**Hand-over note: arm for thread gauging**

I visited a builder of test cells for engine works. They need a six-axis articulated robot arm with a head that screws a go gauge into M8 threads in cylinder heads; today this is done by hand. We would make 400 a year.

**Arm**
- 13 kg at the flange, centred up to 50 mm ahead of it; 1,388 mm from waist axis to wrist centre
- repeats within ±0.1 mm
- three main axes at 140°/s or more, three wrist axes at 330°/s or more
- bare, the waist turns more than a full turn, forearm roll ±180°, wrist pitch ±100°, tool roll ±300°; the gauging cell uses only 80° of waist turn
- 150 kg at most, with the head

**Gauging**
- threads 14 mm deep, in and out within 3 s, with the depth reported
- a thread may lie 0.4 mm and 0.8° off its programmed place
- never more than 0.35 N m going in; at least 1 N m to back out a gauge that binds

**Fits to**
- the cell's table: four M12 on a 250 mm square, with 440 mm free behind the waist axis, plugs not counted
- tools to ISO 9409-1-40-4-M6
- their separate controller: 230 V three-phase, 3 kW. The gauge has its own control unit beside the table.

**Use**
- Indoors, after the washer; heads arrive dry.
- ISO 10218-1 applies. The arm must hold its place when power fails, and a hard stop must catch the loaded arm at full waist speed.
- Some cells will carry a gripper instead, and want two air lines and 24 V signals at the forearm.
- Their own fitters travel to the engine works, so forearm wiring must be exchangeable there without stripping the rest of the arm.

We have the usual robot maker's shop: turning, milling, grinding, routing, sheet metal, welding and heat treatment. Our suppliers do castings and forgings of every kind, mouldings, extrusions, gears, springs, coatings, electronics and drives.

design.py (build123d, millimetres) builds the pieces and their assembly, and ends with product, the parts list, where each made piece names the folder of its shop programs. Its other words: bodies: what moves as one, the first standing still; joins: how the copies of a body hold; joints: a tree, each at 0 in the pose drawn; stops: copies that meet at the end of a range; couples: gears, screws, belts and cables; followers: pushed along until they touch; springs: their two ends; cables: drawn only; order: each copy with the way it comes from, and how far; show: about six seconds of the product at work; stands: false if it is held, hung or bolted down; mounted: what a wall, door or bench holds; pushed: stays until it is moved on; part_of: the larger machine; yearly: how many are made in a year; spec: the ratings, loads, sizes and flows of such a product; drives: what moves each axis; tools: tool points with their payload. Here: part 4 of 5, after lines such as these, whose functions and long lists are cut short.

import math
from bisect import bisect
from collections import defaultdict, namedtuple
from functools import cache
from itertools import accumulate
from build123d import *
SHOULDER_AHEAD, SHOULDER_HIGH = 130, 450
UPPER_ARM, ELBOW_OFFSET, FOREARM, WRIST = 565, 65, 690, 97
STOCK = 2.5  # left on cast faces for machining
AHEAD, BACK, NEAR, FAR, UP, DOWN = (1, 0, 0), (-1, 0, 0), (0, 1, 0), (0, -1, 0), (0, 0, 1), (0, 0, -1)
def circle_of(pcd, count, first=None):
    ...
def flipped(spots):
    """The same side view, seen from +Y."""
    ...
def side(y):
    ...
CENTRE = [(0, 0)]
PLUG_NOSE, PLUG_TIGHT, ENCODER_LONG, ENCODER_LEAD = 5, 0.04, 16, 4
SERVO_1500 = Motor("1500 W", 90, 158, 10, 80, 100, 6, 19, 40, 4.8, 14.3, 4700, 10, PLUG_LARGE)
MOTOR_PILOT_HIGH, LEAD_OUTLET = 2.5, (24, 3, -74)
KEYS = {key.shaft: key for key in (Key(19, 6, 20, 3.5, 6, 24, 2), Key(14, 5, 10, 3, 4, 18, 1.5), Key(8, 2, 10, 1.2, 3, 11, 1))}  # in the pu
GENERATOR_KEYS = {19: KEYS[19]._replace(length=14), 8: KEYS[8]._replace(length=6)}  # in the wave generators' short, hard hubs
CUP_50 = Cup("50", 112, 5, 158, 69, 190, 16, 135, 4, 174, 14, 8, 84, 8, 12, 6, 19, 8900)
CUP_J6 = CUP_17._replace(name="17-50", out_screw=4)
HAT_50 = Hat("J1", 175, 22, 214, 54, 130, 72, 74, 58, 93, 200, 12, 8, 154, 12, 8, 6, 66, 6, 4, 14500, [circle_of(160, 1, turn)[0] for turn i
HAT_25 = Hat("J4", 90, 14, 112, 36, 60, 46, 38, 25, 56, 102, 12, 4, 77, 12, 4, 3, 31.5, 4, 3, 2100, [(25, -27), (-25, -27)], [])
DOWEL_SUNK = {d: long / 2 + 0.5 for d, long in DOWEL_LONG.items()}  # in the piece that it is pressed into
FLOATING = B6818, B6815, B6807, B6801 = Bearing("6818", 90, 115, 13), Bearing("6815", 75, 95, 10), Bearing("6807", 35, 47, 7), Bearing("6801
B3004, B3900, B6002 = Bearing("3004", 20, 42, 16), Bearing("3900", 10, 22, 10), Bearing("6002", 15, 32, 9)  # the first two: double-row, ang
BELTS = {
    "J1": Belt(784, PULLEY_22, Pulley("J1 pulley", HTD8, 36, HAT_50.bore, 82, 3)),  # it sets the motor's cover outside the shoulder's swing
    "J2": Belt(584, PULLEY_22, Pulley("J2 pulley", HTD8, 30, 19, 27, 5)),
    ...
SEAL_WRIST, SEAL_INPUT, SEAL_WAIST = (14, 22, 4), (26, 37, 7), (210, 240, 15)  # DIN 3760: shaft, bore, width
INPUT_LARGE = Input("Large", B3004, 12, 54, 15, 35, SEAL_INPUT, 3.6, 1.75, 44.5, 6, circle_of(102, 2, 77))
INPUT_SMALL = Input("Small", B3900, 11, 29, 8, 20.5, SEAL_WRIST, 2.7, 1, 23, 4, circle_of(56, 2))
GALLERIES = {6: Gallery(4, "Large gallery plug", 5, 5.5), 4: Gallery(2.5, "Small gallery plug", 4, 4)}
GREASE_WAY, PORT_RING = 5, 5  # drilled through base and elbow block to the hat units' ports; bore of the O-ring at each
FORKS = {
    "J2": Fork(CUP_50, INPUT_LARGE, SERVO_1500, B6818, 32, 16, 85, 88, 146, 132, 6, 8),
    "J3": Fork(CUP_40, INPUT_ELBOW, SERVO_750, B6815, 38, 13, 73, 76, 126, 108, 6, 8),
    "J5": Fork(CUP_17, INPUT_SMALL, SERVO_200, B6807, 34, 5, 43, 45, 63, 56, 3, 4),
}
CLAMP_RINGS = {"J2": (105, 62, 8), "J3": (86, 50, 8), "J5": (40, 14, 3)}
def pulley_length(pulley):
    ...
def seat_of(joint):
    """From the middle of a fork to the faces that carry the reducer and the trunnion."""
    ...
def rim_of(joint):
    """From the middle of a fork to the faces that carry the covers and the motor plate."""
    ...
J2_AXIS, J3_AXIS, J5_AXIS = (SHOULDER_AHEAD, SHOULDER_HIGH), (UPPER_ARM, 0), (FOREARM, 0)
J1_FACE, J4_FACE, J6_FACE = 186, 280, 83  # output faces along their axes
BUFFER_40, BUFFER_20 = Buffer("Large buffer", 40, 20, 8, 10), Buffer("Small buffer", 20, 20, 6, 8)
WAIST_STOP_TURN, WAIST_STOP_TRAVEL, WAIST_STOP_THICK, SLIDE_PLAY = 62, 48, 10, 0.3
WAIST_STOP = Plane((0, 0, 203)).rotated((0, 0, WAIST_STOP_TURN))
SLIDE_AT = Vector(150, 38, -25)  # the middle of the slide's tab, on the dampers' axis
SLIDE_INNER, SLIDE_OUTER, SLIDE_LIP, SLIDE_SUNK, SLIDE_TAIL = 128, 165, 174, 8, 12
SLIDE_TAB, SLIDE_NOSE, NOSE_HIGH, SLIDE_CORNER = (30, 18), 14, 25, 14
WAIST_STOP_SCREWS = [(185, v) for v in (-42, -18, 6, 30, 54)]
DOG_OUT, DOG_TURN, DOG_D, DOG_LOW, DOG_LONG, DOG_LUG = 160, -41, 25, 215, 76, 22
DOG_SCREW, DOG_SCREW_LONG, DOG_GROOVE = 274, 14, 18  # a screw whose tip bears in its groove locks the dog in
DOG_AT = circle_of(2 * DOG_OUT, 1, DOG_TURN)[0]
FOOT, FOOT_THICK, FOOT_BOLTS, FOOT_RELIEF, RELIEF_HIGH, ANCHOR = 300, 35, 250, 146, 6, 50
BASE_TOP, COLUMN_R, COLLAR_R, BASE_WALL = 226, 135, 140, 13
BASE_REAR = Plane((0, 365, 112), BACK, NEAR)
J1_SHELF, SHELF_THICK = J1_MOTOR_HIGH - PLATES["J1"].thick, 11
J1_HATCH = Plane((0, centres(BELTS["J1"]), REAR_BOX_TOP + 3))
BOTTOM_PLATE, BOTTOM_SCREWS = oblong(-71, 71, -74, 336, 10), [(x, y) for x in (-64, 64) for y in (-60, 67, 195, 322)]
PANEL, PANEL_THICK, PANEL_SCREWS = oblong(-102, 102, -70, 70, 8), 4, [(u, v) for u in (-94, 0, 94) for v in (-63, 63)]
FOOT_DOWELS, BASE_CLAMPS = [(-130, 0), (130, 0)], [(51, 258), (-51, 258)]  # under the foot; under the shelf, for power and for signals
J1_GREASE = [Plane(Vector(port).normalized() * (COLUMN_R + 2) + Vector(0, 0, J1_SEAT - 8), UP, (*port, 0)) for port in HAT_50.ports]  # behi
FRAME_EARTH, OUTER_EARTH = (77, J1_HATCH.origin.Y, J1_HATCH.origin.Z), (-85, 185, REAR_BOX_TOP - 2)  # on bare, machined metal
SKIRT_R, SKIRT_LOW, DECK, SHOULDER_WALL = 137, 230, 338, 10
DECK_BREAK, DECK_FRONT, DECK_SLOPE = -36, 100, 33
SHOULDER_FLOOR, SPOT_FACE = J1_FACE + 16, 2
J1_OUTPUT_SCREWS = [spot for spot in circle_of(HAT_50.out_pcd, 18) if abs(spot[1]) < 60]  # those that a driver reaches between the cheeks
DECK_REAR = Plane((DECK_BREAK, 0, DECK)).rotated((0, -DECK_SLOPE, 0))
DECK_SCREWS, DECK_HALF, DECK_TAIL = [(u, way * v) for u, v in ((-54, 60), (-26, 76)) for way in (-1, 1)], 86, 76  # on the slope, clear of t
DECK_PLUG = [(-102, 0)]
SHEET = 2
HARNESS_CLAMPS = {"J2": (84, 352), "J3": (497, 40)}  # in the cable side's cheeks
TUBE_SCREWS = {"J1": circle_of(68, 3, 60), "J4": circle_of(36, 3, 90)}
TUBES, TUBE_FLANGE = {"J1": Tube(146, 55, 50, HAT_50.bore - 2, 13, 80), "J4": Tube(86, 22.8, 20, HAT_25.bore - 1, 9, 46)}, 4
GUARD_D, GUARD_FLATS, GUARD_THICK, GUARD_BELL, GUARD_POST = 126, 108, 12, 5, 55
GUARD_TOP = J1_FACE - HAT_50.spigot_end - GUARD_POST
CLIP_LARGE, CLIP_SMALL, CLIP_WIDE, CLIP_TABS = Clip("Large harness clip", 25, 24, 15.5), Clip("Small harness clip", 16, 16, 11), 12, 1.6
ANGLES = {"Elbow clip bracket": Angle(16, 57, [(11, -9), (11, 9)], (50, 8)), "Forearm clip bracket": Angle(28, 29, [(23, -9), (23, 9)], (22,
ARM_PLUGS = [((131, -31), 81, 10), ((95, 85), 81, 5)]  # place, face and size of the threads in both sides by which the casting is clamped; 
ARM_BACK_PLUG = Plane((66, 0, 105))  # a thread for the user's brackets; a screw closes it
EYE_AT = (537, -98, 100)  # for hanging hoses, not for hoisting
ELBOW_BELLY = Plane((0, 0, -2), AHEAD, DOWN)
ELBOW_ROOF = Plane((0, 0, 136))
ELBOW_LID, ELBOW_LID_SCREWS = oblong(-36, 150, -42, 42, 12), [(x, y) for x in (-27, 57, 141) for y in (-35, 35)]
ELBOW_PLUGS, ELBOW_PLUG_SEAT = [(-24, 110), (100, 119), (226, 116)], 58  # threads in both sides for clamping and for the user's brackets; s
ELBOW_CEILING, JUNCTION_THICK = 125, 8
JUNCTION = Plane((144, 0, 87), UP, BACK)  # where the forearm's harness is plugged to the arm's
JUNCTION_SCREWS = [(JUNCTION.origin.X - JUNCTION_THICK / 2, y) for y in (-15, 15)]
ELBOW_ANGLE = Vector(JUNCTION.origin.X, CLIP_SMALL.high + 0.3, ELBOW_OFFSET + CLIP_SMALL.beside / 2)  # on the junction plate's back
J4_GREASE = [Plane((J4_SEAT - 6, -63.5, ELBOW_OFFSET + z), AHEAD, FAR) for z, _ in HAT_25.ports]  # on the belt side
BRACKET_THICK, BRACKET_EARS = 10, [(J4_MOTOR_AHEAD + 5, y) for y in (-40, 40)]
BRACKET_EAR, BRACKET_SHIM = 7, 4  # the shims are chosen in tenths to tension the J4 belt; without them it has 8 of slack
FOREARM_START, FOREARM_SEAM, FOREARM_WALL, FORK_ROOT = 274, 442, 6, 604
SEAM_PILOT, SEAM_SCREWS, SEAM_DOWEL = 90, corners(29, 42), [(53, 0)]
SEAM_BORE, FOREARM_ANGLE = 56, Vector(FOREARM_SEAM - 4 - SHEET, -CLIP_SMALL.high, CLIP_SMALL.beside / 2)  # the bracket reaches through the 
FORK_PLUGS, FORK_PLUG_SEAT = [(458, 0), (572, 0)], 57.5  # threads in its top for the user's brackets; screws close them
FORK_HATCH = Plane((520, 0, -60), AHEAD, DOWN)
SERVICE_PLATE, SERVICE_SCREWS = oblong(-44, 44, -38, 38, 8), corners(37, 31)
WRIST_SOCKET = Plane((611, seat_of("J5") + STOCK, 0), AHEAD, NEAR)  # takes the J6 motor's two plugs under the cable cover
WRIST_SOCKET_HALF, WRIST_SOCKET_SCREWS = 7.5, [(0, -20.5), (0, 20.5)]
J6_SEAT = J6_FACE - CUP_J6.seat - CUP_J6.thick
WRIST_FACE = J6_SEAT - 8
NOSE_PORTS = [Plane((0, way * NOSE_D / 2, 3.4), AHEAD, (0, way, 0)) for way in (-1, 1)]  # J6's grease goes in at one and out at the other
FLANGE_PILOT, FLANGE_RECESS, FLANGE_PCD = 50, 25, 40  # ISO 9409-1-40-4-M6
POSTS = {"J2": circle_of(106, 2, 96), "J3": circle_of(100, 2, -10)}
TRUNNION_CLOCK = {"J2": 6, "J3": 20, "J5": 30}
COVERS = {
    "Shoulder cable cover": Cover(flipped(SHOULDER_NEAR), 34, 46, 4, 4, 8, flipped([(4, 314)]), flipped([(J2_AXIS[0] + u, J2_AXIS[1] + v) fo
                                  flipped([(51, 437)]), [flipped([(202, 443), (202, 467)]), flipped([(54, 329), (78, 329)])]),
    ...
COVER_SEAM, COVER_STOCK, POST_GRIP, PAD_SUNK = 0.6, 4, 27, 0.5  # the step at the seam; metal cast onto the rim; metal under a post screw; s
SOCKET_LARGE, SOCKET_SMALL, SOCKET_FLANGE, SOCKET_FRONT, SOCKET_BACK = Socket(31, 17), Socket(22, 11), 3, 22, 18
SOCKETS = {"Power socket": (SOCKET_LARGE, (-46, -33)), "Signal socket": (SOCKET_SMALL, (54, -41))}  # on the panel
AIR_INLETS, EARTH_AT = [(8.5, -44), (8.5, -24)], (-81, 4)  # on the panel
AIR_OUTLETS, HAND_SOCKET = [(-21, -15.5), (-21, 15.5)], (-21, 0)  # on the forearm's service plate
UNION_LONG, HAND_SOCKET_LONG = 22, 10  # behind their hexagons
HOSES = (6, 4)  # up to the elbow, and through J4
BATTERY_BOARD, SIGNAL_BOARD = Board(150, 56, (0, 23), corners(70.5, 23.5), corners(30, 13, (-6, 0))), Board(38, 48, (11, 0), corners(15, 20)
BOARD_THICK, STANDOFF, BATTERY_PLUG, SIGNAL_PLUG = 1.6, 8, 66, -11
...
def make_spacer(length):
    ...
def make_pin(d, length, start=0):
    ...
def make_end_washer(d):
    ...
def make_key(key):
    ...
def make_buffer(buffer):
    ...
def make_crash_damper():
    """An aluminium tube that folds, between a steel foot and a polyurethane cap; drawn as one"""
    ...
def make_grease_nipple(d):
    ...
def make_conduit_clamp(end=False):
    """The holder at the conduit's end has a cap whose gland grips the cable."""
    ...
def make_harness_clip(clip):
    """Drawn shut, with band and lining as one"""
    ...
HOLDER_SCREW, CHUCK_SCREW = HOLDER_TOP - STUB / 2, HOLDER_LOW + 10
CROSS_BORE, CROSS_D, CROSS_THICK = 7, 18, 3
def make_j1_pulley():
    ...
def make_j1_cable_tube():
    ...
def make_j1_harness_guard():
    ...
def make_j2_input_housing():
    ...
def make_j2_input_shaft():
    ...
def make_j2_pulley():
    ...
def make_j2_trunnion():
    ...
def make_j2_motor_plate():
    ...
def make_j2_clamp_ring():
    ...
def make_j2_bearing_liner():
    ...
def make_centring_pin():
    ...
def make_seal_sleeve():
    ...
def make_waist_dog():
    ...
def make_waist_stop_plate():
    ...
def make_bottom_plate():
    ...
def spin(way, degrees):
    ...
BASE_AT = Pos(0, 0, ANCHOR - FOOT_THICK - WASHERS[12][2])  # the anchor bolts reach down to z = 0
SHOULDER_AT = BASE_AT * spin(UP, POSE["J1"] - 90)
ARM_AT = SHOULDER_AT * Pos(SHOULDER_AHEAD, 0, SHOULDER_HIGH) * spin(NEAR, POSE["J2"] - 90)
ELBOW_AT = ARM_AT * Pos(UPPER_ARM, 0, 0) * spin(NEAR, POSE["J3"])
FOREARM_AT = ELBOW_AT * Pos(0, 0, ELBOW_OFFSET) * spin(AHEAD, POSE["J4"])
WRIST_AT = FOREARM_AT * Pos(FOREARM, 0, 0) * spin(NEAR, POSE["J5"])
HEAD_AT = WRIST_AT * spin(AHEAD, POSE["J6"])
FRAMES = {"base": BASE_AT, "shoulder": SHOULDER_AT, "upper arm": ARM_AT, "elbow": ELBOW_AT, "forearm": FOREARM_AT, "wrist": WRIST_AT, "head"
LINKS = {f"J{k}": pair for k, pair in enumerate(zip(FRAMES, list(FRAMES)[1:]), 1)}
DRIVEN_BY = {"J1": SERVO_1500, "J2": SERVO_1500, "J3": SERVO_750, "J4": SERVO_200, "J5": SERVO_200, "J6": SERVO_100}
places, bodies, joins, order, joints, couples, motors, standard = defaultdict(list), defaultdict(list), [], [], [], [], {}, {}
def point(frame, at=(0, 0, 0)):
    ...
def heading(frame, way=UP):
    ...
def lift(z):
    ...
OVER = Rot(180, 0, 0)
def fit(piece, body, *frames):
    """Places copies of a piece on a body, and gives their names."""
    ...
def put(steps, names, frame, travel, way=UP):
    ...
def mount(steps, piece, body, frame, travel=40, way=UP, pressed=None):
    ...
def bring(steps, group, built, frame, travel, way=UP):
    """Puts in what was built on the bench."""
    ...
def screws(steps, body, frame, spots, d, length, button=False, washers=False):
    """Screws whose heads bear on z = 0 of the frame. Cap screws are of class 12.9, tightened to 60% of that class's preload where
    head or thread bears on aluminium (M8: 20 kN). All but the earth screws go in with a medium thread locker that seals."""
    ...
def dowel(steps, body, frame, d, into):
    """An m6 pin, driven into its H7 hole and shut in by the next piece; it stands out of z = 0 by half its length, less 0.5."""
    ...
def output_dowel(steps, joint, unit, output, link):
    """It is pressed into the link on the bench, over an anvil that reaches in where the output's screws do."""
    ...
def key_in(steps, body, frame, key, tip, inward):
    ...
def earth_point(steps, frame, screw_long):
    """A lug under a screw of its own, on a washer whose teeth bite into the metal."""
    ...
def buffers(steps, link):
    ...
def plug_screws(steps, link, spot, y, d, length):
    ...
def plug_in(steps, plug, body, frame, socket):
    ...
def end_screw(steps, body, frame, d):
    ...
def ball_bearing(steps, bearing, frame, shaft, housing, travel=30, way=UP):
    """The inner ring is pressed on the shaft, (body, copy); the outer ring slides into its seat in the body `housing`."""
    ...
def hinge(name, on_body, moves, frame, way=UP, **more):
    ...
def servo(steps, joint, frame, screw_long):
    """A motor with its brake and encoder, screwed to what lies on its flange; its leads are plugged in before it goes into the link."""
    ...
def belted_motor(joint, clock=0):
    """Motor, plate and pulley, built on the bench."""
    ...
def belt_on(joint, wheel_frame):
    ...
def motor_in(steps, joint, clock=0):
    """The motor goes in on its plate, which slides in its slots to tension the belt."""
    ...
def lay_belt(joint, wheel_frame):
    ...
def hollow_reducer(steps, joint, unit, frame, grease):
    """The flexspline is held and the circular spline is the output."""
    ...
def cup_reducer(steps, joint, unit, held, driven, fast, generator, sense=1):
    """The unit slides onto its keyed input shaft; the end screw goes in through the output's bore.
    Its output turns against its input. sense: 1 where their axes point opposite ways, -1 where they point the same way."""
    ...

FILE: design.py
def forked_joint(joint, axis):
    """The reducer goes in from the belt side; its output is screwed from the cable side, which the trunnion then closes."""
    fork, (link, moves), fast, bench = FORKS[joint], LINKS[joint], f"{joint} input", []
    unit, kind, pulley = fork.unit, fork.input, BELTS[joint].large
    centre = FRAMES[link] * Pos(axis[0], 0, axis[1])
    held, driven = (frame * side(-fork.face).location for frame in (centre, FRAMES[moves]))
    face = held * lift(unit.seat + unit.thick)
    housing = mount(bench, f"{joint} input housing", link, face)
    ball_bearing(bench, kind.bearing, face * lift(kind.first), (fast, f"{joint} input shaft-1"), link)
    mount(bench, f"{kind.name} circlip", link, face * lift(pulley_seat(joint)), 10)
    seal, nipple = ("Input seal", "Grease nipple") if kind is not INPUT_SMALL else ("Wrist seal", "Small grease nipple")
    mount(bench, seal, link, face * lift(unit.spigot_high + 0.5 + kind.seal[2]) * OVER, 20, pressed=housing)
    mount(bench, nipple, link, face * Pos(*kind.ports[0], kind.thick), 10)
    screws(bench, link, face * lift(kind.thick), kind.ports[1:], kind.port, kind.port, button=True, washers=True)  # drain plug
    for mouth in gallery_mouths(joint):
        mount(bench, GALLERIES[kind.port].plug, link, face * mouth.location, 10, pressed=housing)
    mount(bench, f"{joint} input shaft", fast, face, 70, DOWN)
    seat = face * lift(pulley_seat(joint))
    key_in(bench, fast, seat, KEYS[unit.bore], pulley_length(pulley) - 1, -1)
    mount(bench, pulley.name, fast, seat)
    end_screw(bench, fast, seat * lift(pulley_length(pulley)), unit.bore)
    key_in(bench, fast, face, GENERATOR_KEYS[unit.bore], generator_span(unit)[0] + 1, 1)
    cup_reducer(bench, joint, unit, held, driven, fast, held)
    hinge(fast, link, fast, seat)
    bring(order, f"{joint} reducer", bench, held, rim_of(joint))
    screws(order, link, face * lift(kind.thick), circle_of(unit.pcd, unit.count), unit.screw, {"J2": 40, "J3": 45, "J5": 25}[joint])
    inner = FRAMES[moves] * side(1).location * lift(-1)
    heads = inner * lift(fork.wall - fork.face)
    mount(order, f"{joint} clamp ring", moves, heads, 2 * rim_of(joint))
    screws(order, moves, heads * lift(CLAMP_RINGS[joint][2]), circle_of(unit.out_pcd, unit.out_count), unit.out_screw, {12: 40, 10: 35, 5: 16}[unit.out_screw])
    flange, bench = centre * side(seat_of(joint)).location, []
    journal = mount(bench, f"{joint} trunnion", link, flange)
    ball_bearing(bench, fork.bearing, inner * lift(fork.hub - fork.bearing.wide), (link, journal), moves, way=DOWN)  # it floats: the reducer locates the link
    bring(order, f"{joint} support", bench, flange, 80)
    top = flange * lift(fork.trunnion_thick)
    screws(order, link, top, circle_of(fork.trunnion_pcd, 6, -TRUNNION_CLOCK[joint]), fork.trunnion_screw, {6: 20, 3: 10}[fork.trunnion_screw])
    if joint in POSTS:
        put(order, fit(f"{joint} cover post", link, *[top * Pos(u, v, 0) for u, v in flipped(POSTS[joint])]), top, 10)
        screws(order, link, flange * lift(STOCK), flipped(clamping_spots(joint)), 6, 6, button=True)
    motor_in(order, joint, 180)
    lay_belt(joint, seat)


def centre_on(steps, joint, casting):
    fork, moves = FORKS[joint], LINKS[joint][1]
    mount(steps, "Centring pin", moves, FRAMES[moves] * Plane((0, fork.wall - fork.face, 0), AHEAD, NEAR).location, 2 * fork.hub, pressed=casting)


def hub_dowel(steps, joint, casting):
    """In a thin wall it stands further out, to end short of the clamp ring."""
    fork = FORKS[joint]
    further = max(DOWEL_SUNK[fork.unit.dowel] + 0.5 - fork.wall, 0)
    output_dowel(steps, joint, fork.unit, FRAMES[LINKS[joint][1]] * side(-fork.face - further).location, casting)


def post_length(joint):
    return rim_of(joint) - seat_of(joint) - FORKS[joint].trunnion_thick


def conduit_clamp(body, frame, along, piece="Conduit clamp"):
    """Screws a clamp on, and gives the point where the conduit or the harness passes through it."""
    frame = frame * spin(UP, along)
    mount(order, piece, body, frame, 10)
    screws(order, body, frame * lift(8), CENTRE, 5, 16)
    return [body, point(frame, (0, 0, CLAMP_HIGH)), heading(frame, AHEAD)]


def harness_clip(steps, clip, body, frame, screw_long):
    """The screw draws the clip's two tabs together, and its lining onto the bundle."""
    mount(steps, clip.name, body, frame, 10)
    screws(steps, body, frame * lift(CLIP_TABS), CENTRE, 4, screw_long, button=True)


def clip_bracket(steps, name, body, frame, way):
    """A bracket with its nut is screwed on from that side of its foot, and takes a clip."""
    angle, bench = ANGLES[name], []
    (x, z), bracket = angle.nut, mount(bench, name, body, frame)
    mount(bench, "Clinch nut", body, frame * Plane((x, SHEET, z), AHEAD, NEAR).location, 5, pressed=bracket)
    bring(steps, name.lower(), bench, frame, 40, way)
    screws(steps, body, frame * Plane((SHEET * (way == AHEAD), 0, 0), NEAR, way).location, angle.screws, 4, 10, button=True)
    harness_clip(steps, CLIP_SMALL, body, frame * Plane((x, 0, z), BACK if z > 0 else AHEAD, FAR).location, 8)


def close(steps, name, body, plane):
    cover, frame = COVERS[name], FRAMES[body] * plane.location
    mount(steps, name, body, frame, cover.high)
    screws(steps, body, frame * lift(cover.grip), cover.screws, cover.screw, cover.grip + 2 * cover.screw)
    if cover.posts:
        screws(steps, body, frame * lift(POST_GRIP), cover.posts, cover.screw, POST_GRIP + 2 * cover.screw)
    return [frame * Pos(u, v, cover.high - PAD_SUNK) for u, v in cover.pads]


def fitted_panel(name, body, frame, board_name, board, union, unions):
    """A panel with its board on the inside and its air unions, built on the bench."""
    bench, thick = [], FLATS[name].thick
    panel, outside = mount(bench, name, body, frame), frame * lift(thick)
    posts = fit("Standoff", body, *[outside * Pos(u, v, 0) * OVER for u, v in board_spots(board)])
    put(bench, posts, frame, 10)
    joins.extend([post, panel, "press"] for post in posts)
    put(bench, fit(union, body, *[outside * Pos(u, v, 0) for u, v in unions]), frame, 25)
    put(bench, fit("Union nut", body, *[frame * Pos(u, v, 0) * OVER for u, v in unions]), frame, 25, DOWN)
    under = outside * Pos(*board.at, -STANDOFF) * OVER
    mount(bench, board_name, body, under, 20)
    screws(bench, body, under * lift(BOARD_THICK), board.holes, 3, 6, button=True)
    return bench, under


# ---------------------------------------------------------------- base and waist
base = mount(order, "Base", "base", BASE_AT)
WAIST = SHOULDER_AT * lift(J1_FACE) * OVER
hollow_reducer(order, "J1", HAT_50, WAIST, J1_GREASE)
# All that is reached from below goes in first, while the bare base hangs in a turning stand.
lay_belt("J1", WAIST * lift(HAT_50.length))
UNDER_GUARD, CLIP_POST = BASE_AT * lift(GUARD_TOP - GUARD_THICK), HAT_50.posts[1]
put(order, fit("Guard post", "base", *[WAIST * Pos(u, v, HAT_50.spigot_end) for u, v in HAT_50.posts]), WAIST, 130)
order.append({"put": fit("J1 harness guard", "base", BASE_AT * lift(GUARD_TOP)), "path": [[0, 0, -20], [0, 30, 0], [0, 0, -60]]})  # in by the bottom opening
screws(order, "base", UNDER_GUARD * OVER, flipped([post for post in HAT_50.posts if post != CLIP_POST]), 4, 20, button=True, washers=True)
harness_clip(order, CLIP_LARGE, "base", UNDER_GUARD * Plane((*CLIP_POST, 0), FAR, DOWN).location, 20)
for spot in BASE_CLAMPS:
    conduit_clamp("base", BASE_AT * Pos(*spot, J1_SHELF - SHELF_THICK) * OVER, 90)
    order[-2:] = [{"put": order[-2]["put"], "path": [[0, 0, -16], [-spot[0], 0, 0], [0, 0, -90]]}, {**order[-1], "travel": 110}]  # in by the bottom opening
mount(order, "Bottom plate", "base", BASE_AT * lift(RELIEF_HIGH - SHEET), 10, DOWN)
screws(order, "base", BASE_AT * lift(RELIEF_HIGH - SHEET) * OVER, flipped(BOTTOM_SCREWS), 4, 8, button=True)
for at in (FRAME_EARTH, OUTER_EARTH):
    earth_point(order, BASE_AT * Pos(at), 10)
STOP_FRAME = BASE_AT * WAIST_STOP.location
slide_steps = []
stop_slide = mount(slide_steps, "Waist stop slide", "waist stop", STOP_FRAME)

dampers = {way: mount(slide_steps, "Crash damper", "waist stop", STOP_FRAME * Pos(SLIDE_AT) * side(way * SLIDE_TAB[1] / 2).location, 10) for way in (-1, 1)}
bring(order, "waist stop", slide_steps, STOP_FRAME, 70)
mount(order, "Waist stop plate", "base", STOP_FRAME)
screws(order, "base", STOP_FRAME * lift(WAIST_STOP_THICK), WAIST_STOP_SCREWS, 10, 25)
joints.append({"name": "waist stop", "type": "slide", "on": "base", "moves": "waist stop", "at": point(STOP_FRAME, (SLIDE_AT.X, 0, -SLIDE_SUNK / 2)), "axis": heading(STOP_FRAME, NEAR),
               "range": [-WAIST_STOP_TRAVEL, WAIST_STOP_TRAVEL]})
mount(order, "Waist seal", "base", BASE_AT * lift(BASE_TOP) * OVER, 20, DOWN, pressed=base)
shoulder_steps = []
shoulder = mount(shoulder_steps, "Shoulder", "shoulder", SHOULDER_AT)
output_dowel(shoulder_steps, "J1", HAT_50, WAIST, shoulder)
mount(shoulder_steps, "Seal sleeve", "shoulder", SHOULDER_AT, 50, DOWN, pressed=shoulder)
dog = mount(shoulder_steps, "Waist dog", "shoulder", SHOULDER_AT * Pos(*DOG_AT, 0), DOG_LONG, DOWN, pressed=shoulder)
screws(shoulder_steps, "shoulder", SHOULDER_AT * DOG_LOCK.location, CENTRE, 6, DOG_SCREW_LONG)
buffers(shoulder_steps, "shoulder")
screws(shoulder_steps, "shoulder", SHOULDER_AT * DECK_REAR.location, DECK_PLUG, 6, 10)
bring(order, "shoulder", shoulder_steps, SHOULDER_AT, 100)
screws(order, "shoulder", SHOULDER_AT * lift(SHOULDER_FLOOR - SPOT_FACE), J1_OUTPUT_SCREWS, HAT_50.out_screw, 30, washers=True)
mount(order, "J1 cable tube", "shoulder", SHOULDER_AT * lift(SHOULDER_FLOOR - SPOT_FACE), 300)
screws(order, "shoulder", SHOULDER_AT * lift(SHOULDER_FLOOR - SPOT_FACE + TUBE_FLANGE), TUBE_SCREWS["J1"], 4, 12, button=True)

# ---------------------------------------------------------------- shoulder and elbow
arm_steps = []
arm = mount(arm_steps, "Upper arm", "upper arm", ARM_AT)
hub_dowel(arm_steps, "J2", arm)
# While its retaining compound sets, the liner sits on an arbor that stands in the centring pin's hole and on the reducer's face.
joins.append([mount(arm_steps, "J2 bearing liner", "upper arm", ARM_AT * side(FORKS["J2"].hub).location, 20), arm, "glue"])
centre_on(arm_steps, "J2", arm)
buffers(arm_steps, "upper arm")
for spot, y, d in ARM_PLUGS:
    plug_screws(arm_steps, "upper arm", spot, y, d, {10: 16, 5: 8}[d])
screws(arm_steps, "upper arm", ARM_AT * ARM_BACK_PLUG.location, CENTRE, 5, 8, button=True)
bring(order, "upper arm", arm_steps, ARM_AT, 240, AHEAD)
forked_joint("J2", J2_AXIS)
mount(order, "Deck cover", "shoulder", SHOULDER_AT * Pos(DECK_BREAK, 0, DECK), 280, BACK)
screws(order, "shoulder", SHOULDER_AT * DECK_REAR.location * lift(SHEET), DECK_SCREWS, 4, 8, button=True)
mount(order, "Eye bolt", "upper arm", ARM_AT * Pos(EYE_AT), 15)
elbow_steps, J4_UNIT, BELLY, JUNCTION_AT = [], FOREARM_AT * Plane((J4_FACE, 0, 0), UP, BACK).location, ELBOW_AT * ELBOW_BELLY.location, ELBOW_AT * JUNCTION.location
elbow = mount(elbow_steps, "Elbow block", "elbow", ELBOW_AT)
hub_dowel(elbow_steps, "J3", elbow)
centre_on(elbow_steps, "J3", elbow)
# The J4 belt goes in on its motor's pulley. The reducer's pulley slides into the slack loop, open side first; then the shims draw it taut.
j4_steps, j4_motor = belted_motor("J4")
put(j4_steps, belt_on("J4", J4_UNIT * lift(HAT_25.length)), j4_motor, 20)
bring(elbow_steps, "J4 motor", j4_steps, j4_motor, 120, BACK)
hollow_reducer(elbow_steps, "J4", HAT_25, J4_UNIT, J4_GREASE)
put(elbow_steps, fit("Bracket shim", "elbow", *[BELLY * Pos(u, v, 0) for u, v in BRACKET_EARS]), BELLY, 15, BACK)
screws(elbow_steps, "elbow", BELLY * lift(BRACKET_EAR + BRACKET_SHIM), BRACKET_EARS, 4, 20)
junction_steps = []
mount(junction_steps, "Junction plate", "elbow", JUNCTION_AT)
junction_socket = mount(junction_steps, "Junction socket", "elbow", JUNCTION_AT * lift(JUNCTION_THICK), 25)
screws(junction_steps, "elbow", JUNCTION_AT * lift(JUNCTION_THICK + SOCKET_FLANGE), socket_screws(SOCKET_SMALL), 4, 10, button=True)
clip_bracket(junction_steps, "Elbow clip bracket", "elbow", ELBOW_AT * Pos(ELBOW_ANGLE), AHEAD)
BY_THE_LID, PLUG_WAY = ([[far * v for v in heading(ELBOW_AT, way)] for far, way in ((back, BACK), (100, UP))] for back in (70, 40))
elbow_steps += [{"group": "junction", "steps": junction_steps}, {"put": ["@junction"], "path": BY_THE_LID}]
screws(elbow_steps, "elbow", ELBOW_AT * ELBOW_ROOF.location * lift(-4.5), JUNCTION_SCREWS, 4, 16)
mount(elbow_steps, "Junction plug", "elbow", JUNCTION_AT * lift(JUNCTION_THICK), 20, pressed=junction_socket)  # held by its latch
elbow_steps[-1] = {"put": elbow_steps[-1]["put"], "path": PLUG_WAY}
for spot in ELBOW_PLUGS:
    plug_screws(elbow_steps, "elbow", spot, ELBOW_PLUG_SEAT, 4, 6)
close(elbow_steps, "J4 motor cover", "elbow", ELBOW_BELLY)
bring(order, "elbow", elbow_steps, ARM_AT, 260, (0.6, 0, -0.8))
forked_joint("J3", J3_AXIS)

# ---------------------------------------------------------------- forearm
ROLL, extension_steps = FOREARM_AT * Plane.YZ.location, []
extension = mount(extension_steps, "Forearm extension", "forearm", FOREARM_AT)
output_dowel(extension_steps, "J4", HAT_25, J4_UNIT, extension)
dowel(extension_steps, "forearm", ROLL * Pos(*SEAM_DOWEL[0], FOREARM_SEAM), 6, extension)
bring(order, "extension", extension_steps, FOREARM_AT, 30, AHEAD)
screws(order, "forearm", ROLL * lift(J4_FACE + 10), circle_of(HAT_25.out_pcd, HAT_25.out_count), HAT_25.out_screw, 16, washers=True)
mount(order, "J4 cable tube", "forearm", ROLL * lift(J4_FACE + 10), 250)
screws(order, "forearm", ROLL * lift(J4_FACE + 10 + TUBE_FLANGE), TUBE_SCREWS["J4"], 4, 12, button=True)
fork_steps = []
mount(fork_steps, "Forearm fork", "forearm", FOREARM_AT)
clip_bracket(fork_steps, "Forearm clip bracket", "forearm", FOREARM_AT * Pos(FOREARM_ANGLE) * OVER, BACK)  # the clip's screw faces the cable cover
screws(fork_steps, "forearm", FOREARM_AT * lift(FORK_PLUG_SEAT), FORK_PLUGS, 4, 6, button=True)
bring(order, "fork", fork_steps, FOREARM_AT, 30, AHEAD)
screws(order, "forearm", ROLL * lift(FOREARM_SEAM + 10), SEAM_SCREWS, 6, 20)
for spot in SEAM_SCREWS:
    mount(order, "Hole cap", "forearm", ROLL * Pos(*spot, FORK_ROOT), 10)
buffers(order, "forearm")

# ---------------------------------------------------------------- wrist
wrist_steps = []
hub_dowel(wrist_steps, "J5", mount(wrist_steps, "Wrist housing", "wrist", WRIST_AT))
bring(order, "wrist", wrist_steps, FOREARM_AT, 120, AHEAD)
forked_joint("J5", J5_AXIS)
NOSE, TOOL, cartridge = WRIST_AT * Plane.YZ.location, HEAD_AT * Plane.YZ.location, []
mount(cartridge, "Wrist nose", "wrist", NOSE * lift(WRIST_FACE))
for port in NOSE_PORTS:
    mount(cartridge, "Set screw", "wrist", NOSE * lift(WRIST_FACE) * port.location, 8)  # plugs the port
servo(cartridge, "J6", NOSE * lift(WRIST_FACE), 10)
J6_OUTPUT, flange_steps = TOOL * lift(J6_FACE) * spin(UP, -90) * OVER, []
cup_reducer(cartridge, "J6", CUP_J6, NOSE * lift(J6_FACE) * OVER, J6_OUTPUT, "J6 rotor", NOSE * lift(J6_FACE) * OVER, sense=-1)
bring(order, "J6 drive", cartridge, NOSE, 100)
screws(order, "wrist", NOSE * lift(J6_SEAT + CUP_J6.thick), circle_of(CUP_J6.pcd, CUP_J6.count), CUP_J6.screw, 25)
flange_copy = mount(flange_steps, "Tool flange", "head", TOOL * lift(J6_FACE))
mount(flange_steps, "Core plug", "head", TOOL * lift(J6_FACE + 2), 20, pressed=flange_copy)
dowel(flange_steps, "head", TOOL * Pos(0, FLANGE_PCD / 2, WRIST + 1), 6, flange_copy)
output_dowel(flange_steps, "J6", CUP_J6, J6_OUTPUT, flange_copy)
bring(order, "tool flange", flange_steps, TOOL, 10)
screws(order, "head", TOOL * lift(J6_FACE + 5), circle_of(CUP_J6.out_pcd, CUP_J6.out_count, 0), CUP_J6.out_screw, 12)
WRIST_SOCKET_AT = FOREARM_AT * WRIST_SOCKET.location
wrist_socket = mount(order, "Wrist socket", "forearm", WRIST_SOCKET_AT, 20)
screws(order, "forearm", WRIST_SOCKET_AT * lift(SOCKET_FLANGE), WRIST_SOCKET_SCREWS, 3, 8, button=True)
for plug, mouth in wrist_sockets():
    plug_in(order, plug, "forearm", WRIST_SOCKET_AT * mouth.location, wrist_socket)

# ---------------------------------------------------------------- harness clamps, panels and covers
harness_clamps = [conduit_clamp(LINKS[joint][0], FRAMES[LINKS[joint][0]] * Pos(x, 0, z) * side(seat_of(joint) + STOCK).location, along)
                  for (joint, (x, z)), along in zip(HARNESS_CLAMPS.items(), (-60, 8))]
PANEL_AT, SERVICE_AT = BASE_AT * BASE_REAR.location, FOREARM_AT * FORK_HATCH.location
panel_steps, BATTERY_BOARD_AT = fitted_panel("Connector panel", "base", PANEL_AT, "Battery board", BATTERY_BOARD, "Air union", AIR_INLETS)
for name, (_, spot) in SOCKETS.items():
    mount(panel_steps, name, "base", PANEL_AT * Pos(*spot, PANEL_THICK), 25)
screws(panel_steps, "base", PANEL_AT * lift(PANEL_THICK + SOCKET_FLANGE), SOCKET_SCREWS, 4, 8, button=True)
earth_point(panel_steps, PANEL_AT * Pos(*EARTH_AT, 0) * OVER, 6)
service_steps, SIGNAL_BOARD_AT = fitted_panel("Service plate", "forearm", SERVICE_AT, "Tool signal board", SIGNAL_BOARD, "Small air union", AIR_OUTLETS)
mount(service_steps, "Hand socket", "forearm", SERVICE_AT * Pos(*HAND_SOCKET, SHEET), 15)
mount(service_steps, "Hand socket nut", "forearm", SERVICE_AT * Pos(*HAND_SOCKET, 0) * OVER, 25)
bring(order, "service plate", service_steps, SERVICE_AT, 30)
screws(order, "forearm", SERVICE_AT * lift(SHEET), SERVICE_SCREWS, 4, 8, button=True)
mount(order, "Elbow lid", "elbow", ELBOW_AT * ELBOW_ROOF.location, 10)
screws(order, "elbow", ELBOW_AT * ELBOW_ROOF.location * lift(SHEET), ELBOW_LID_SCREWS, 4, 8, button=True)
pads = [pad for joint, link in (("J2", "Shoulder"), ("J3", "Arm"), ("J5", "Wrist")) for kind, way in (("belt", -1), ("cable", 1))
        for pad in close(order, f"{link} {kind} cover", LINKS[joint][0], side(way * rim_of(joint)))]
motor_in(order, "J1")  # its pulley dips into the belt, open side first; the belt is guided through the panel's opening
close(order, "J1 motor cover", "base", J1_HATCH)
bring(order, "connector panel", panel_steps, PANEL_AT, 40)
screws(order, "base", PANEL_AT * lift(PANEL_THICK), PANEL_SCREWS, 4, 10, button=True)
for x in (-FOOT_BOLTS / 2, FOOT_BOLTS / 2):
    screws(order, "base", BASE_AT * lift(FOOT_THICK), [(x, -FOOT_BOLTS / 2), (x, FOOT_BOLTS / 2)], 12, ANCHOR, washers=True)
    order[-2:] = [{"put": step["put"], "path": [[0, 0, ANCHOR + 5], [2 * x, 0, 0]]} for step in order[-2:]]  # in from the side, under the shoulder
standard[f"Cap screw M12x{ANCHOR}"].update(hosted=True, finish="zinc steel")  # they go into the cell's table


# ---------------------------------------------------------------- gauging head
def set_screw(body, z, flat=3.5, piece="Set screw", length=6):
    """Its tip bears on a flat so far from the spindle's axis."""
    mount(frame_steps, piece, body, SPINDLE * Plane((-flat - length, 0, z), NEAR, BACK).location, 10)


SPINDLE, frame_steps = HEAD_AT * Pos(SPINDLE_AT, 0, 0), []
FLOOR, GAUGE_MOTOR = HEAD_AT * lift(HEAD_FLOOR), SPINDLE * lift(GAUGE_MOTOR_AT)
mount(frame_steps, "Head floor", "head", FLOOR * lift(-HEAD_DECK))
ball_bearing(frame_steps, B6002, SPINDLE * lift(HEAD_FLOOR - B6002.wide), ("spindle", "Spindle-1"), "head")
mount(frame_steps, "Bearing cap", "head", FLOOR, 10)
screws(frame_steps, "head", FLOOR * lift(CAP_THICK), KEEPERS, 4, 10, washers=True)
mount(frame_steps, "Spindle", "spindle", SPINDLE, 110, DOWN)
mount(frame_steps, "Spindle circlip", "spindle", SPINDLE * lift(HEAD_FLOOR), 100)
ring = mount(frame_steps, "Sensing ring", "gauge", SPINDLE, 80)
mount(frame_steps, "Float spring", "spindle", SPINDLE * lift(SHANK_TOP), 100, DOWN)
holder = mount(frame_steps, "Gauge holder", "gauge", SPINDLE, 70, DOWN)
cross_pin = mount(frame_steps, "Cross pin", "gauge", SPINDLE * Plane((0, -12, SPINDLE_PIN), AHEAD, NEAR).location, 30, pressed=holder)
joins.append([cross_pin, ring, "press"])
holder_parts = [*fit("Floating holder body", "gauge", SPINDLE), *fit("Floating holder cross", "cross", SPINDLE * lift(HOLDER_PIVOT - CROSS_THICK / 2)),
                *fit("Floating holder chuck", "chuck", SPINDLE)]
put(frame_steps, holder_parts, SPINDLE, 15, DOWN)
set_screw("gauge", HOLDER_SCREW)
mount(frame_steps, "Thread gauge", "chuck", SPINDLE, 25, DOWN)
set_screw("chuck", CHUCK_SCREW, 2.5)
ball_bearing(frame_steps, B6801, SPINDLE * lift(SPINDLE_TOP), ("spindle", "Spindle-1"), "head")
clutch_steps = []
clutch = mount(clutch_steps, "Slip clutch", "spindle", SPINDLE)
mount(clutch_steps, "Freewheel", "spindle", SPINDLE * lift(FREEWHEEL_LOW), 30, DOWN, pressed=clutch)  # it locks when the motor unscrews the gauge
bring(frame_steps, "clutch", clutch_steps, SPINDLE, 15)
set_screw("spindle", CLUTCH_SCREWS[0], B6801.bore / 2 - 0.5, "Short set screw", 4)
put(frame_steps, fit("Motor post", "head", *[FLOOR * Pos(x, y, 0) for x, y in GAUGE_POSTS]), FLOOR, 10)
drive_steps = []
mount(drive_steps, "Gauge motor plate", "head", FLOOR * lift(POST_LONG))
mount(drive_steps, "Spindle lantern", "head", SPINDLE, 55)
put(drive_steps, fit("Gauge motor", "head", GAUGE_MOTOR) + fit("Gauge motor shaft", "spindle", GAUGE_MOTOR), FLOOR, 35)
screws(drive_steps, "head", GAUGE_MOTOR * lift(GAUGE_MOTOR_FLANGE), GAUGE_SCREWS, 3, 16)
for plug, y in GAUGE_SOCKETS:
    plug_in(drive_steps, plug, "head", GAUGE_MOTOR * Pos(0, y, GAUGE_MOTOR_LONG) * OVER, "Gauge motor-1")
bring(frame_steps, "gauge drive", drive_steps, SPINDLE, 50)  # the upper bearing centres it before the posts' screws are tightened
screws(frame_steps, "head", HEAD_AT * lift(GAUGE_DECK), GAUGE_POSTS, 4, 12)
set_screw("spindle", CLUTCH_SCREWS[1])
mount(frame_steps, "Depth sensor", "head", FLOOR * Pos(SENSOR_AT, 0, POST_LONG - SENSOR_HIGH), 30, BACK)
screws(frame_steps, "head", HEAD_AT * Pos(SENSOR_AT, 0, GAUGE_DECK), SENSOR_SCREWS, 3, 10)
mount(frame_steps, "Head plate", "head", TOOL * lift(HEAD_BACK), 10, DOWN)
screws(frame_steps, "head", TOOL * lift(HEAD_BACK + 5) * OVER, [(y, DECK_MIDDLE) for y in DECK_SCREWS_Y], 5, 14)
ROOF = HEAD_AT * lift(HEAD_HIGH / 2 - HEAD_DECK)
mount(frame_steps, "Head roof", "head", ROOF, 10, AHEAD)
screws(frame_steps, "head", TOOL * lift(HEAD_BACK + 5) * OVER, [(y, -DECK_MIDDLE) for y in DECK_SCREWS_Y], 5, 14)
put(frame_steps, fit("Roof grommet", "head", *[ROOF * Pos(x, 0, 0) for x in GROMMETS]), ROOF, 20)
mount(frame_steps, "Cable gland", "head", TOOL * Pos(*HEAD_GLAND, CASE_START), 20)
mount(order, "Head adapter", "head", TOOL * lift(WRIST), 20)
bring(order, "gauging head", frame_steps, TOOL, 20)
screws(order, "head", TOOL * lift(CASE_START), circle_of(FLANGE_PCD, 4), 6, 22)
mount(order, "Head case", "head", HEAD_AT, 220, AHEAD)
screws(order, "head", TOOL * lift(HEAD_FRONT), CASE_SCREWS, 4, 8, button=True)
mount(order, "Head door", "head", HEAD_AT * side(-CASE_INSIDE).location, 10)
screws(order, "head", HEAD_AT * side(-HEAD_HALF).location, DOOR_SCREWS, 4, 8, button=True)
hinge("spindle", "head", "spindle", SPINDLE * lift(HEAD_FLOOR), DOWN)
joints.append({"name": "float", "type": "slide", "on": "spindle", "moves": "gauge", "at": point(SPINDLE, (0, 0, HEAD_FLOOR)), "axis": heading(SPINDLE), "range": [0, FLOAT]})
HOLDER_JOINTS = {"holder along": ("gauge", "cross", AHEAD, [holder_parts[1], holder_parts[0]]), "holder across": ("cross", "chuck", NEAR, [holder_parts[2], holder_parts[1]])}
for name, (carrier, moved, way, _) in HOLDER_JOINTS.items():
    joints.append({"name": name, "type": "turn-slide", "on": carrier, "moves": moved, "at": point(SPINDLE, (0, 0, HOLDER_PIVOT)), "axis": heading(SPINDLE, way),
                   "range": {"slide": [-HOLDER_SHIFT, HOLDER_SHIFT], "turn": [-HOLDER_TILT, HOLDER_TILT]}, "holds_by": "load"})


# ================================================================ harness
def station(body, at, way, frame=None):
    frame = frame or FRAMES[body]
    return [body, point(frame, at), heading(frame, way)]


# The middle line of the arm's harness: under the waist belt, up the J1 tube, and through both trunnions to the junction in the elbow;
# and of the forearm's, from there along the J4 tube. Four clamps and three clips carry them
TRUNK = [
    *[station("base", (0, y, GUARD_TOP - GUARD_THICK - CLIP_LARGE.high), FAR) for y in (96, CLIP_POST[1] - CLIP_WIDE)], station("base", (0, -6, 72), UP),
    station("shoulder", (-3, 0, 180), (-0.1, 0, 1)), station("shoulder", (-33, 12, 250), (-0.35, 0.4, 0.85)), station("shoulder", (-22, 66, 294), (0.7, 0.6, 0.35)),
    station("shoulder", (38, 108, 310), (0.7, 0.66, 0.28)), harness_clamps[0], station("shoulder", (113, 146, 412), (0.42, 0, 0.9)),
    station("shoulder", (SHOULDER_AHEAD, 108, SHOULDER_HIGH), FAR),
    station("upper arm", (0, 72, 0), FAR), station("upper arm", (50, 24, 8), (1, 0, 0.15)), station("upper arm", (240, 26, 25), AHEAD),
    station("upper arm", (385, 58, 38), (1, 0.55, 0.05)), station("upper arm", (455, 111, 42), (1, 0.65, 0)), harness_clamps[1], station("upper arm", (532, 126, 28), (0.8, 0, -0.6)),
    station("upper arm", (UPPER_ARM, 88, 0), FAR),
    station("elbow", (0, 60, 0), FAR), station("elbow", (12, 16, 42), (0.4, -0.2, 0.9)),
]
FOREARM_TRUNK = [station(body, (at.X + ANGLES[name].nut[0] + way * CLIP_WIDE / 2, 0, z), AHEAD)
                 for body, name, at, z in (("elbow", "Elbow clip bracket", ELBOW_ANGLE, ELBOW_OFFSET), ("forearm", "Forearm clip bracket", FOREARM_ANGLE, 0)) for way in (-1, 1)]
FOREARM_TRUNK[2:2] = [station("forearm", (300, 0, 0), AHEAD), station("forearm", (372, 0, -16), AHEAD)]  # slack for the twist
CORE, OUTER = [(0, 0), *circle_of(12.4, 6, 0)], circle_of(23.2, 6)  # each lead's place in the bundle; those of the core go on to the forearm
# and where the large clip draws them together
CORE_GRIPPED = [(-1.8, -0.1), (8.8, -2.5), (-1.7, 4.4), (-3.4, 8.5), (-6.2, -1.2), (-3.4, -5.4), (2.8, -3.2)]
OUTER_GRIPPED = [(5.3, 4.7), (0.8, 10.1), (-7.5, 4.1), (-8.4, -4.5), (1.3, -9), (6.2, -6.8)]
JUNCTION_WAYS = [(u, v) for u in (-15, -5, 5, 15) for v in (-5, 5)]


def in_bundle(spot, stations):
    """A lead's points along those stations of a bundle, laid without twist."""
    points, last = [], Vector(stations[0][2])
    across = last.cross(Vector(DOWN)).normalized()
    for body, at, way in stations:
        along = Vector(way)
        across, last = (across - (last + along) * across.dot(along) / (1 + last.dot(along))).normalized(), along
        points.append([body, [round(v, 2) for v in Vector(at) + across * spot[0] + along.cross(across) * spot[1]], way])
    return points


def in_trunk(spot, gripped, count=len(TRUNK)):
    """A lead's points through the large clip, and on along the arm's harness."""
    return in_bundle(gripped, TRUNK[:2]) + in_bundle(spot, TRUNK[:count])[2:]


def from_socket(k, slot):
    socket, (u, v) = list(SOCKETS.values())[k]
    return station("base", (u + 13 * (slot % 3 - 1), v + 0.7 * socket.wide * (slot // 3 - 1), PANEL_THICK - SOCKET_BACK), DOWN, PANEL_AT)


def past_pulley(k, angle, out=10):
    """Through a clamp under the shelf, which keeps the lead off the J1 pulley and belt."""
    (x, y), (u, v) = BASE_CLAMPS[k], circle_of(2 * out, 1, angle)[0]
    return [station("base", (x - u, y + more, J1_SHELF - SHELF_THICK - CLAMP_HIGH + v), FAR) for more in (10, -40)]


def into_plug(joint, k, out=DOWN):
    """The end of a lead, which leaves its plug that way in the motor's frame."""
    plug, (x, y, z) = motor_sockets(DRIVEN_BY[joint])[k]
    face = Vector(x, y, z - plug.long / 2) + Vector(out[0] * plug.wide / 2, out[1] * plug.wide / 2, out[2] * plug.long / 2)
    return station(LINKS[joint][0], tuple(face), tuple(-Vector(out)), motors[joint][0])

def by_junction(way, start, end):
    """The two runs of a line that is plugged through in the elbow."""
    plug, socket = (station("elbow", (*JUNCTION_WAYS[way], JUNCTION_THICK + z), DOWN, JUNCTION_AT) for z in (SOCKET_FRONT + SOCKET_BACK, -SOCKET_BACK))
    return [[*start, *in_trunk(CORE[way], CORE_GRIPPED[way]), plug], [socket, *in_bundle([0.9 * v for v in CORE[way]], FOREARM_TRUNK), *end]]


def motor_leads(joint, k):
    """k: 0 for power and brake, 1 for the encoder."""
    slot, hand, (out, apart, front) = int(joint[1]) - 1, 1 - 2 * k, LEAD_OUTLET
    start, (plug, mouth) = [from_socket(k, slot), *past_pulley(k, (210, 270, 330, 150, 90, 30)[slot])], wrist_sockets()[k]
    socket_back, plug_back = (station("forearm", (0, 0, z), DOWN, WRIST_SOCKET_AT * mouth.location) for z in (2 * WRIST_SOCKET_HALF, -plug.long))
    beside_plug = J1_HATCH.origin.Y - motor_sockets(SERVO_1500)[k][1][0]
    runs = {
        "J1": [[*start, station("base", (hand * 62, 176, 92), UP), station("base", (hand * 62, beside_plug, (205, 148)[k]), UP),
                station("base", (hand * 62, beside_plug, 228), UP), into_plug("J1", k, (0, -hand, 0))]],
        "J2": [[*start, *in_trunk(OUTER[k], OUTER_GRIPPED[k], 3), station("shoulder", (-16, -10 * hand, 206), (-0.3, 0, 1)),
                station("shoulder", (-37 - 10 * hand, 6 - 6 * hand, 256 + 10 * hand), (0, 0.3, 1)), into_plug("J2", k, AHEAD)]],
        "J3": [[*start, *in_trunk(OUTER[2 + k], OUTER_GRIPPED[2 + k], 13), station("upper arm", (328, 36, 50 + 13 * hand), AHEAD), into_plug("J3", k)]],
        "J4": [[*start, *in_trunk(OUTER[4 + k], OUTER_GRIPPED[4 + k], 19), station("elbow", (34, 16 + 8 * hand, 24), (0.8, -0.4, 0.4)), into_plug("J4", k)]],
        "J5": by_junction(1 + k, start, [into_plug("J5", k, AHEAD)]),
        "J6": [*by_junction(3 + k, start, [station("forearm", (497, 30, 2.5 * hand), (0.55, 0.85, 0)), station("forearm", (548, 62, 2.5 * hand), AHEAD), socket_back]),
               [plug_back, station("forearm", (666, 75, apart * hand), AHEAD), station("wrist", (-4, 54, apart * hand), FAR), station("wrist", (-4, 44, apart * hand), FAR),
                station("wrist", (WRIST_FACE + front, out, apart * hand), BACK)]],
    }[joint]
    return [{"d": ENCODER_LEAD if k else DRIVEN_BY[joint].lead, "finish": "grey rubber" if k else "black rubber", "through": run} for run in runs]


def air_hoses(k):
    start = [station("base", (*AIR_INLETS[k], PANEL_THICK - UNION_LONG), DOWN, PANEL_AT), station("base", (-22, 314, 59 + 14 * k), (-0.6, -1, -0.4 - 0.2 * k)),
             *past_pulley(1, (240, 120)[k])]
    end = station("forearm", (*AIR_OUTLETS[k], SHEET - UNION_LONG), UP, SERVICE_AT)
    return [{"d": d, "finish": "blue plastic", "through": run} for d, run in zip(HOSES, by_junction(5 + k, start, [end]))]


def from_gland(y, z):
    return station("head", (CASE_START + GLAND_LONG, HEAD_GLAND[0] + y, HEAD_GLAND[1] + z), AHEAD)


def head_lead(d, finish, y, first, second, rise, socket):
    """From the head's cable out through one roof grommet, and back in through the next to the gauge motor."""
    top, (plug, across), middle = HEAD_HIGH / 2, socket, (GROMMETS[first] + GROMMETS[second]) / 2
    return {"d": d, "finish": finish, "through": [
        from_gland(y, 1 - 3 * first), station("head", (GROMMETS[first] + 3 * first, HEAD_GLAND[0] + y, 20 * first), UP),
        station("head", (GROMMETS[first] + 3 * first, y, top - 16), UP), station("head", (GROMMETS[first] + 3 * first, y, top + 6), UP),
        station("head", (middle + 4, y, top + rise), AHEAD), station("head", (GROMMETS[second] - 2, y, top + 6), DOWN), station("head", (GROMMETS[second] - 2, y, top - 16), DOWN),
        station("head", (-plug.wide / 2, across, GAUGE_MOTOR_AT + GAUGE_MOTOR_LONG + plug.long / 2), AHEAD, SPINDLE)]}


# The head's cable is gripped at the conduit's end and in the gland. Between them it hangs in a loop behind the head, long enough for J5 and J6.
service_loop = [
    station("forearm", (CONDUIT_END, 0, FORK_CLAMP[2] + CLAMP_HIGH), AHEAD), station("forearm", (84, -38, 37), (0.1, -1, 0), HEAD_AT), station("forearm", (108, -120, 58), (0.4, -1, 0.15), HEAD_AT),
    station("wrist", (135, -195, 10), DOWN), station("wrist", (98, -145, HEAD_GLAND[1]), (-0.7, 0.7, 0)), station("head", (64, HEAD_GLAND[0] - 36, HEAD_GLAND[1]), NEAR),
    station("head", (HEAD_BACK - 2, *HEAD_GLAND), AHEAD), from_gland(0, 0),
]
# The conduit slides in its clamps and has slack for the cell's limits; it is unclipped where the bare arm's whole travel is used.
clamps = [conduit_clamp("shoulder", pads[0], -55), conduit_clamp("upper arm", pads[1], -33),
          conduit_clamp("elbow", ELBOW_AT * Pos(ELBOW_CLAMP), 0), conduit_clamp("forearm", FOREARM_AT * Pos(FORK_CLAMP), 0, "Conduit end holder")]
conduit = [
    station("base", (170, 300, 15), FAR), station("base", (168, 20, 15), FAR), station("base", (177, -110, 36), (0, -0.95, 0.3)), station("base", (162, -168, 66), (-0.5, -0.45, 0.74)),
    station("base", (122, -190, 118), (-0.55, -0.15, 0.82)), station("shoulder", (26, -202, 292), (-0.46, -0.03, 0.89), BASE_AT), clamps[0],
    station("shoulder", (-131, -202, 522), (-0.7, 0.03, 0.71), BASE_AT), station("upper arm", (-211, -196, 622), (-0.48, 0.05, 0.88), BASE_AT),
    station("upper arm", (-251, -188, 772), (-0.05, 0.04, 1), BASE_AT), clamps[1], station("upper arm", (-193, -160, 1082), (0.02, 0.45, 0.9), BASE_AT),
    station("upper arm", (-236, -80, 1150), (-0.65, 0.74, 0.15), BASE_AT), station("elbow", (-346, 45, 1116), (-0.65, 0.58, -0.48), BASE_AT),
    station("elbow", (-428, 84, 1038), (-0.63, 0, -0.78), BASE_AT), station("elbow", (-487, 50, 932), (-0.33, -0.42, -0.85), BASE_AT), clamps[2], station("forearm", (420, 0, 101), (1, 0, -0.03)), clamps[3],
    station("forearm", (FORK_CLAMP[0] + CONDUIT_SEAT, 0, FORK_CLAMP[2] + CLAMP_HIGH), AHEAD),
]

# Supply rails, all from the controller in its own cabinet, which guards each motor against overload, and whose two-channel stop
# circuit cuts the amplifiers and the brake outputs:
#   230 V three-phase from six servo amplifiers, by the power socket: J1 and J2 9 A (27 A peak) on 2.5 mm2 and 35 A contacts, J3 4.7 A (14 A) on 1 mm2
#     and 16 A contacts, J4 and J5 1.5 A (4.5 A) on 0.5 mm2, J6 1.1 A (3.3 A) on 0.34 mm2, both on 5 A contacts. Each black lead has U, V, W, earth
#     and two thin brake cores, in thin-wall ETFE under a screen.
#   Protective earth, 2.5 mm2, from the power socket to the base casting and to the panel (green), and in each black lead to its motor and link.
#   24 V, 2.6 A from the six brake outputs, by the same socket and leads; the brakes close by spring.
#   5 V, 0.9 A and six serial pairs for the encoders, by the signal socket and the grey leads.
#   3.6 V, under 1 mA from the battery board to the signal socket, where it joins the back-up cores of the six encoder leads.
#   24 V, 1 A and the hand inputs, by the signal socket to the tool signal board, and through its fuse to the hand socket.
#   48 V, 3 A for the gauge motor (orange leads) with its encoder (grey), and 24 V, 20 mA for the depth sensor, from the gauge's own unit,
#     by one hybrid cable in the conduit, which is split up behind the head's gland.
signal_runs = by_junction(0, [from_socket(1, 7), *past_pulley(1, 0, 0)], [station("forearm", (SIGNAL_PLUG, -4, BOARD_THICK + 4), AHEAD, SIGNAL_BOARD_AT)])
cables = [
    *[lead for joint in LINKS for k in (0, 1) for lead in motor_leads(joint, k)],
    *air_hoses(0), *air_hoses(1),
    *[{"d": 5, "finish": "grey rubber", "through": run} for run in signal_runs],
    {"d": 3, "finish": "grey rubber", "through": [station("forearm", (-SIGNAL_PLUG, 2, BOARD_THICK + 4), UP, SIGNAL_BOARD_AT), station("forearm", (SIGNAL_PLUG, 4, 19), BACK, SIGNAL_BOARD_AT),
                                                  station("forearm", (HAND_SOCKET[0], -1.5, SHEET - HAND_SOCKET_LONG), UP, SERVICE_AT)]},
    {"d": 3, "finish": "red plastic", "through": [from_socket(1, 8), station("base", (-66, 334, 96), UP), station("base", (BATTERY_PLUG, 0, BOARD_THICK + 4), DOWN, BATTERY_BOARD_AT)]},
    {"d": 3, "finish": "green plastic", "through": [from_socket(0, 6), station("base", (69, 335, 100), (0.75, 0, 0.66)), station("base", (EARTH_AT[0], EARTH_AT[1] - 5, -1), UP, PANEL_AT)]},
    {"d": 3, "finish": "green plastic", "through": [from_socket(0, 7), station("base", (48, 333, 109), UP), *[station("base", (49, FRAME_EARTH[1], z), UP) for z in (180, 200)],
                                                    station("base", (60.5, FRAME_EARTH[1], 212), AHEAD), station("base", tuple(Vector(FRAME_EARTH) + Vector(-5, 0, 1)), DOWN)]},
    {"d": CONDUIT_D, "finish": "#2b2c30 plastic", "through": conduit},
    {"d": HEAD_CABLE, "finish": "black rubber", "through": service_loop},
    *[head_lead(5, "orange rubber", y, 0, 1, 56, socket) for y, socket in zip((-2.8, 2.8), GAUGE_SOCKETS)],
    head_lead(4, "grey rubber", 0, 1, 2, 43, GAUGE_SOCKETS[2]),
    {"d": 3, "finish": "black rubber", "through": [from_gland(3, -3), station("head", (SENSOR_AT - 8, 0, GAUGE_DECK - 16), AHEAD)]},
]


def copies(name, piece):
    return [place * piece for place in places[name]]


if __name__ == "__main__":
    assembly = Compound(children=[
        *copies("Base", make_base()),  # Base
        *copies("J1 reducer case", make_hat_case(HAT_50)),  # J1 reducer case
        *copies("J1 reducer output", make_hat_output(HAT_50)),  # J1 reducer output
        *copies("J1 hollow wave generator", make_hat_shaft(HAT_50)),  # J1 hollow wave generator
        *copies("J1 pulley", make_j1_pulley()),  # J1 pulley
        *copies("J1 belt keeper", make_j1_belt_keeper()),  # J1 belt keeper
        *copies("Cap screw M4x35", make_screw(4, 35)),  # Cap screw M4x35
        *copies("Dowel 6x16", make_pin(6, 16)),  # Dowel 6x16
        *copies("O-ring 5x2", make_o_ring(PORT_RING)),  # O-ring 5x2
        *copies("Cap screw M8x45", make_screw(8, 45)),  # Cap screw M8x45
        *copies("J1 belt", make_belt(BELTS["J1"])),  # J1 belt
        *copies("Guard post", make_spacer(GUARD_POST)),  # Guard post
        *copies("J1 harness guard", make_j1_harness_guard()),  # J1 harness guard
        *copies("Button screw M4x20", make_screw(4, 20, button=True)),  # Button screw M4x20
        *copies("Large harness clip", make_harness_clip(CLIP_LARGE)),  # Large harness clip
        *copies("Conduit clamp", make_conduit_clamp()),  # Conduit clamp
        *copies("Cap screw M5x16", make_screw(5, 16)),  # Cap screw M5x16
        *copies("Bottom plate", make_bottom_plate()),  # Bottom plate
        *copies("Button screw M4x8", make_screw(4, 8, button=True)),  # Button screw M4x8
        *copies("Toothed washer", make_ring(*TOOTHED_WASHER)),  # Toothed washer
        *copies("Earth lug", make_ring(*EARTH_LUG)),  # Earth lug
        *copies("Washer M4", make_ring(*WASHERS[4])),  # Washer M4
        *copies("Button screw M4x10", make_screw(4, 10, button=True)),  # Button screw M4x10
        *copies("Waist stop slide", make_waist_stop_slide()),  # Waist stop slide
        *copies("Crash damper", make_crash_damper()),  # Crash damper
        *copies("Waist stop plate", make_waist_stop_plate()),  # Waist stop plate
        *copies("Cap screw M10x25", make_screw(10, 25)),  # Cap screw M10x25
        *copies("Waist seal", make_lip_seal(*SEAL_WAIST)),  # Waist seal
        *copies("Shoulder", make_shoulder()),  # Shoulder
        *copies("Seal sleeve", make_seal_sleeve()),  # Seal sleeve
        *copies("Waist dog", make_waist_dog()),  # Waist dog
        *copies("Cap screw M6x14", make_screw(6, 14)),  # Cap screw M6x14
        *copies("Large buffer", make_buffer(BUFFER_40)),  # Large buffer
        *copies("Cap screw M6x10", make_screw(6, 10)),  # Cap screw M6x10
        *copies("Washer M8", make_ring(*WASHERS[8])),  # Washer M8
        *copies("Cap screw M8x30", make_screw(8, 30)),  # Cap screw M8x30
        *copies("J1 cable tube", make_j1_cable_tube()),  # J1 cable tube
        *copies("Button screw M4x12", make_screw(4, 12, button=True)),  # Button screw M4x12
        *copies("Upper arm", make_upper_arm()),  # Upper arm
        *copies("J2 bearing liner", make_j2_bearing_liner()),  # J2 bearing liner
        *copies("Centring pin", make_centring_pin()),  # Centring pin
        *copies("Small buffer", make_buffer(BUFFER_20)),  # Small buffer
        *copies("Button screw M10x16", make_screw(10, 16, button=True)),  # Button screw M10x16
        *copies("Button screw M5x8", make_screw(5, 8, button=True)),  # Button screw M5x8
        *copies("J2 input housing", make_j2_input_housing()),  # J2 input housing
        *copies("Bearing 3004 inner ring", make_race(B3004, inner=True)),  # Bearing 3004 inner ring
        *copies("Bearing 3004 outer ring", make_race(B3004, inner=False)),  # Bearing 3004 outer ring
        *copies("Large circlip", make_circlip(INPUT_LARGE)),  # Large circlip
        *copies("Input seal", make_lip_seal(*SEAL_INPUT)),  # Input seal
        *copies("Grease nipple", make_grease_nipple(INPUT_LARGE.port)),  # Grease nipple
        *copies("Button screw M6x6", make_screw(6, 6, button=True)),  # Button screw M6x6
        *copies("J2 input shaft", make_j2_input_shaft()),  # J2 input shaft
        *copies("Key 6x20", make_key(KEYS[19])),  # Key 6x20
        *copies("J2 pulley", make_j2_pulley()),  # J2 pulley
        *copies("End washer M6", make_end_washer(19)),  # End washer M6
        *copies("Button screw M6x16", make_screw(6, 16, button=True)),  # Button screw M6x16
        *copies("Key 6x14", make_key(GENERATOR_KEYS[19])),  # Key 6x14
        *copies("O-ring 140x2", make_o_ring(140)),  # O-ring 140x2
        *copies("Size 50 reducer case", make_cup_case(CUP_50)),  # Size 50 reducer case
        *copies("Size 50 flexspline", make_cup_output(CUP_50)),  # Size 50 flexspline
        *copies("Size 50 wave generator", make_wave_generator(CUP_50)),  # Size 50 wave generator
        *copies("O-ring 29x2", make_o_ring(29)),  # O-ring 29x2
        *copies("Cap screw M8x40", make_screw(8, 40)),  # Cap screw M8x40
        *copies("J2 clamp ring", make_j2_clamp_ring()),  # J2 clamp ring
        *copies("Cap screw M12x40", make_screw(12, 40)),  # Cap screw M12x40
        *copies("J2 trunnion", make_j2_trunnion()),  # J2 trunnion
        *copies("Bearing 6818 inner ring", make_race(B6818, inner=True)),  # Bearing 6818 inner ring
        *copies("Bearing 6818 outer ring", make_race(B6818, inner=False)),  # Bearing 6818 outer ring
        *copies("Cap screw M6x20", make_screw(6, 20)),  # Cap screw M6x20
        *copies("J2 cover post", make_spacer(post_length("J2"))),  # J2 cover post
        *copies("J2 motor plate", make_j2_motor_plate()),  # J2 motor plate
        *copies("Stator 1500 W", make_stator(SERVO_1500)),  # Stator 1500 W

        *copies("Rotor 1500 W", make_rotor(SERVO_1500)),  # Rotor 1500 W
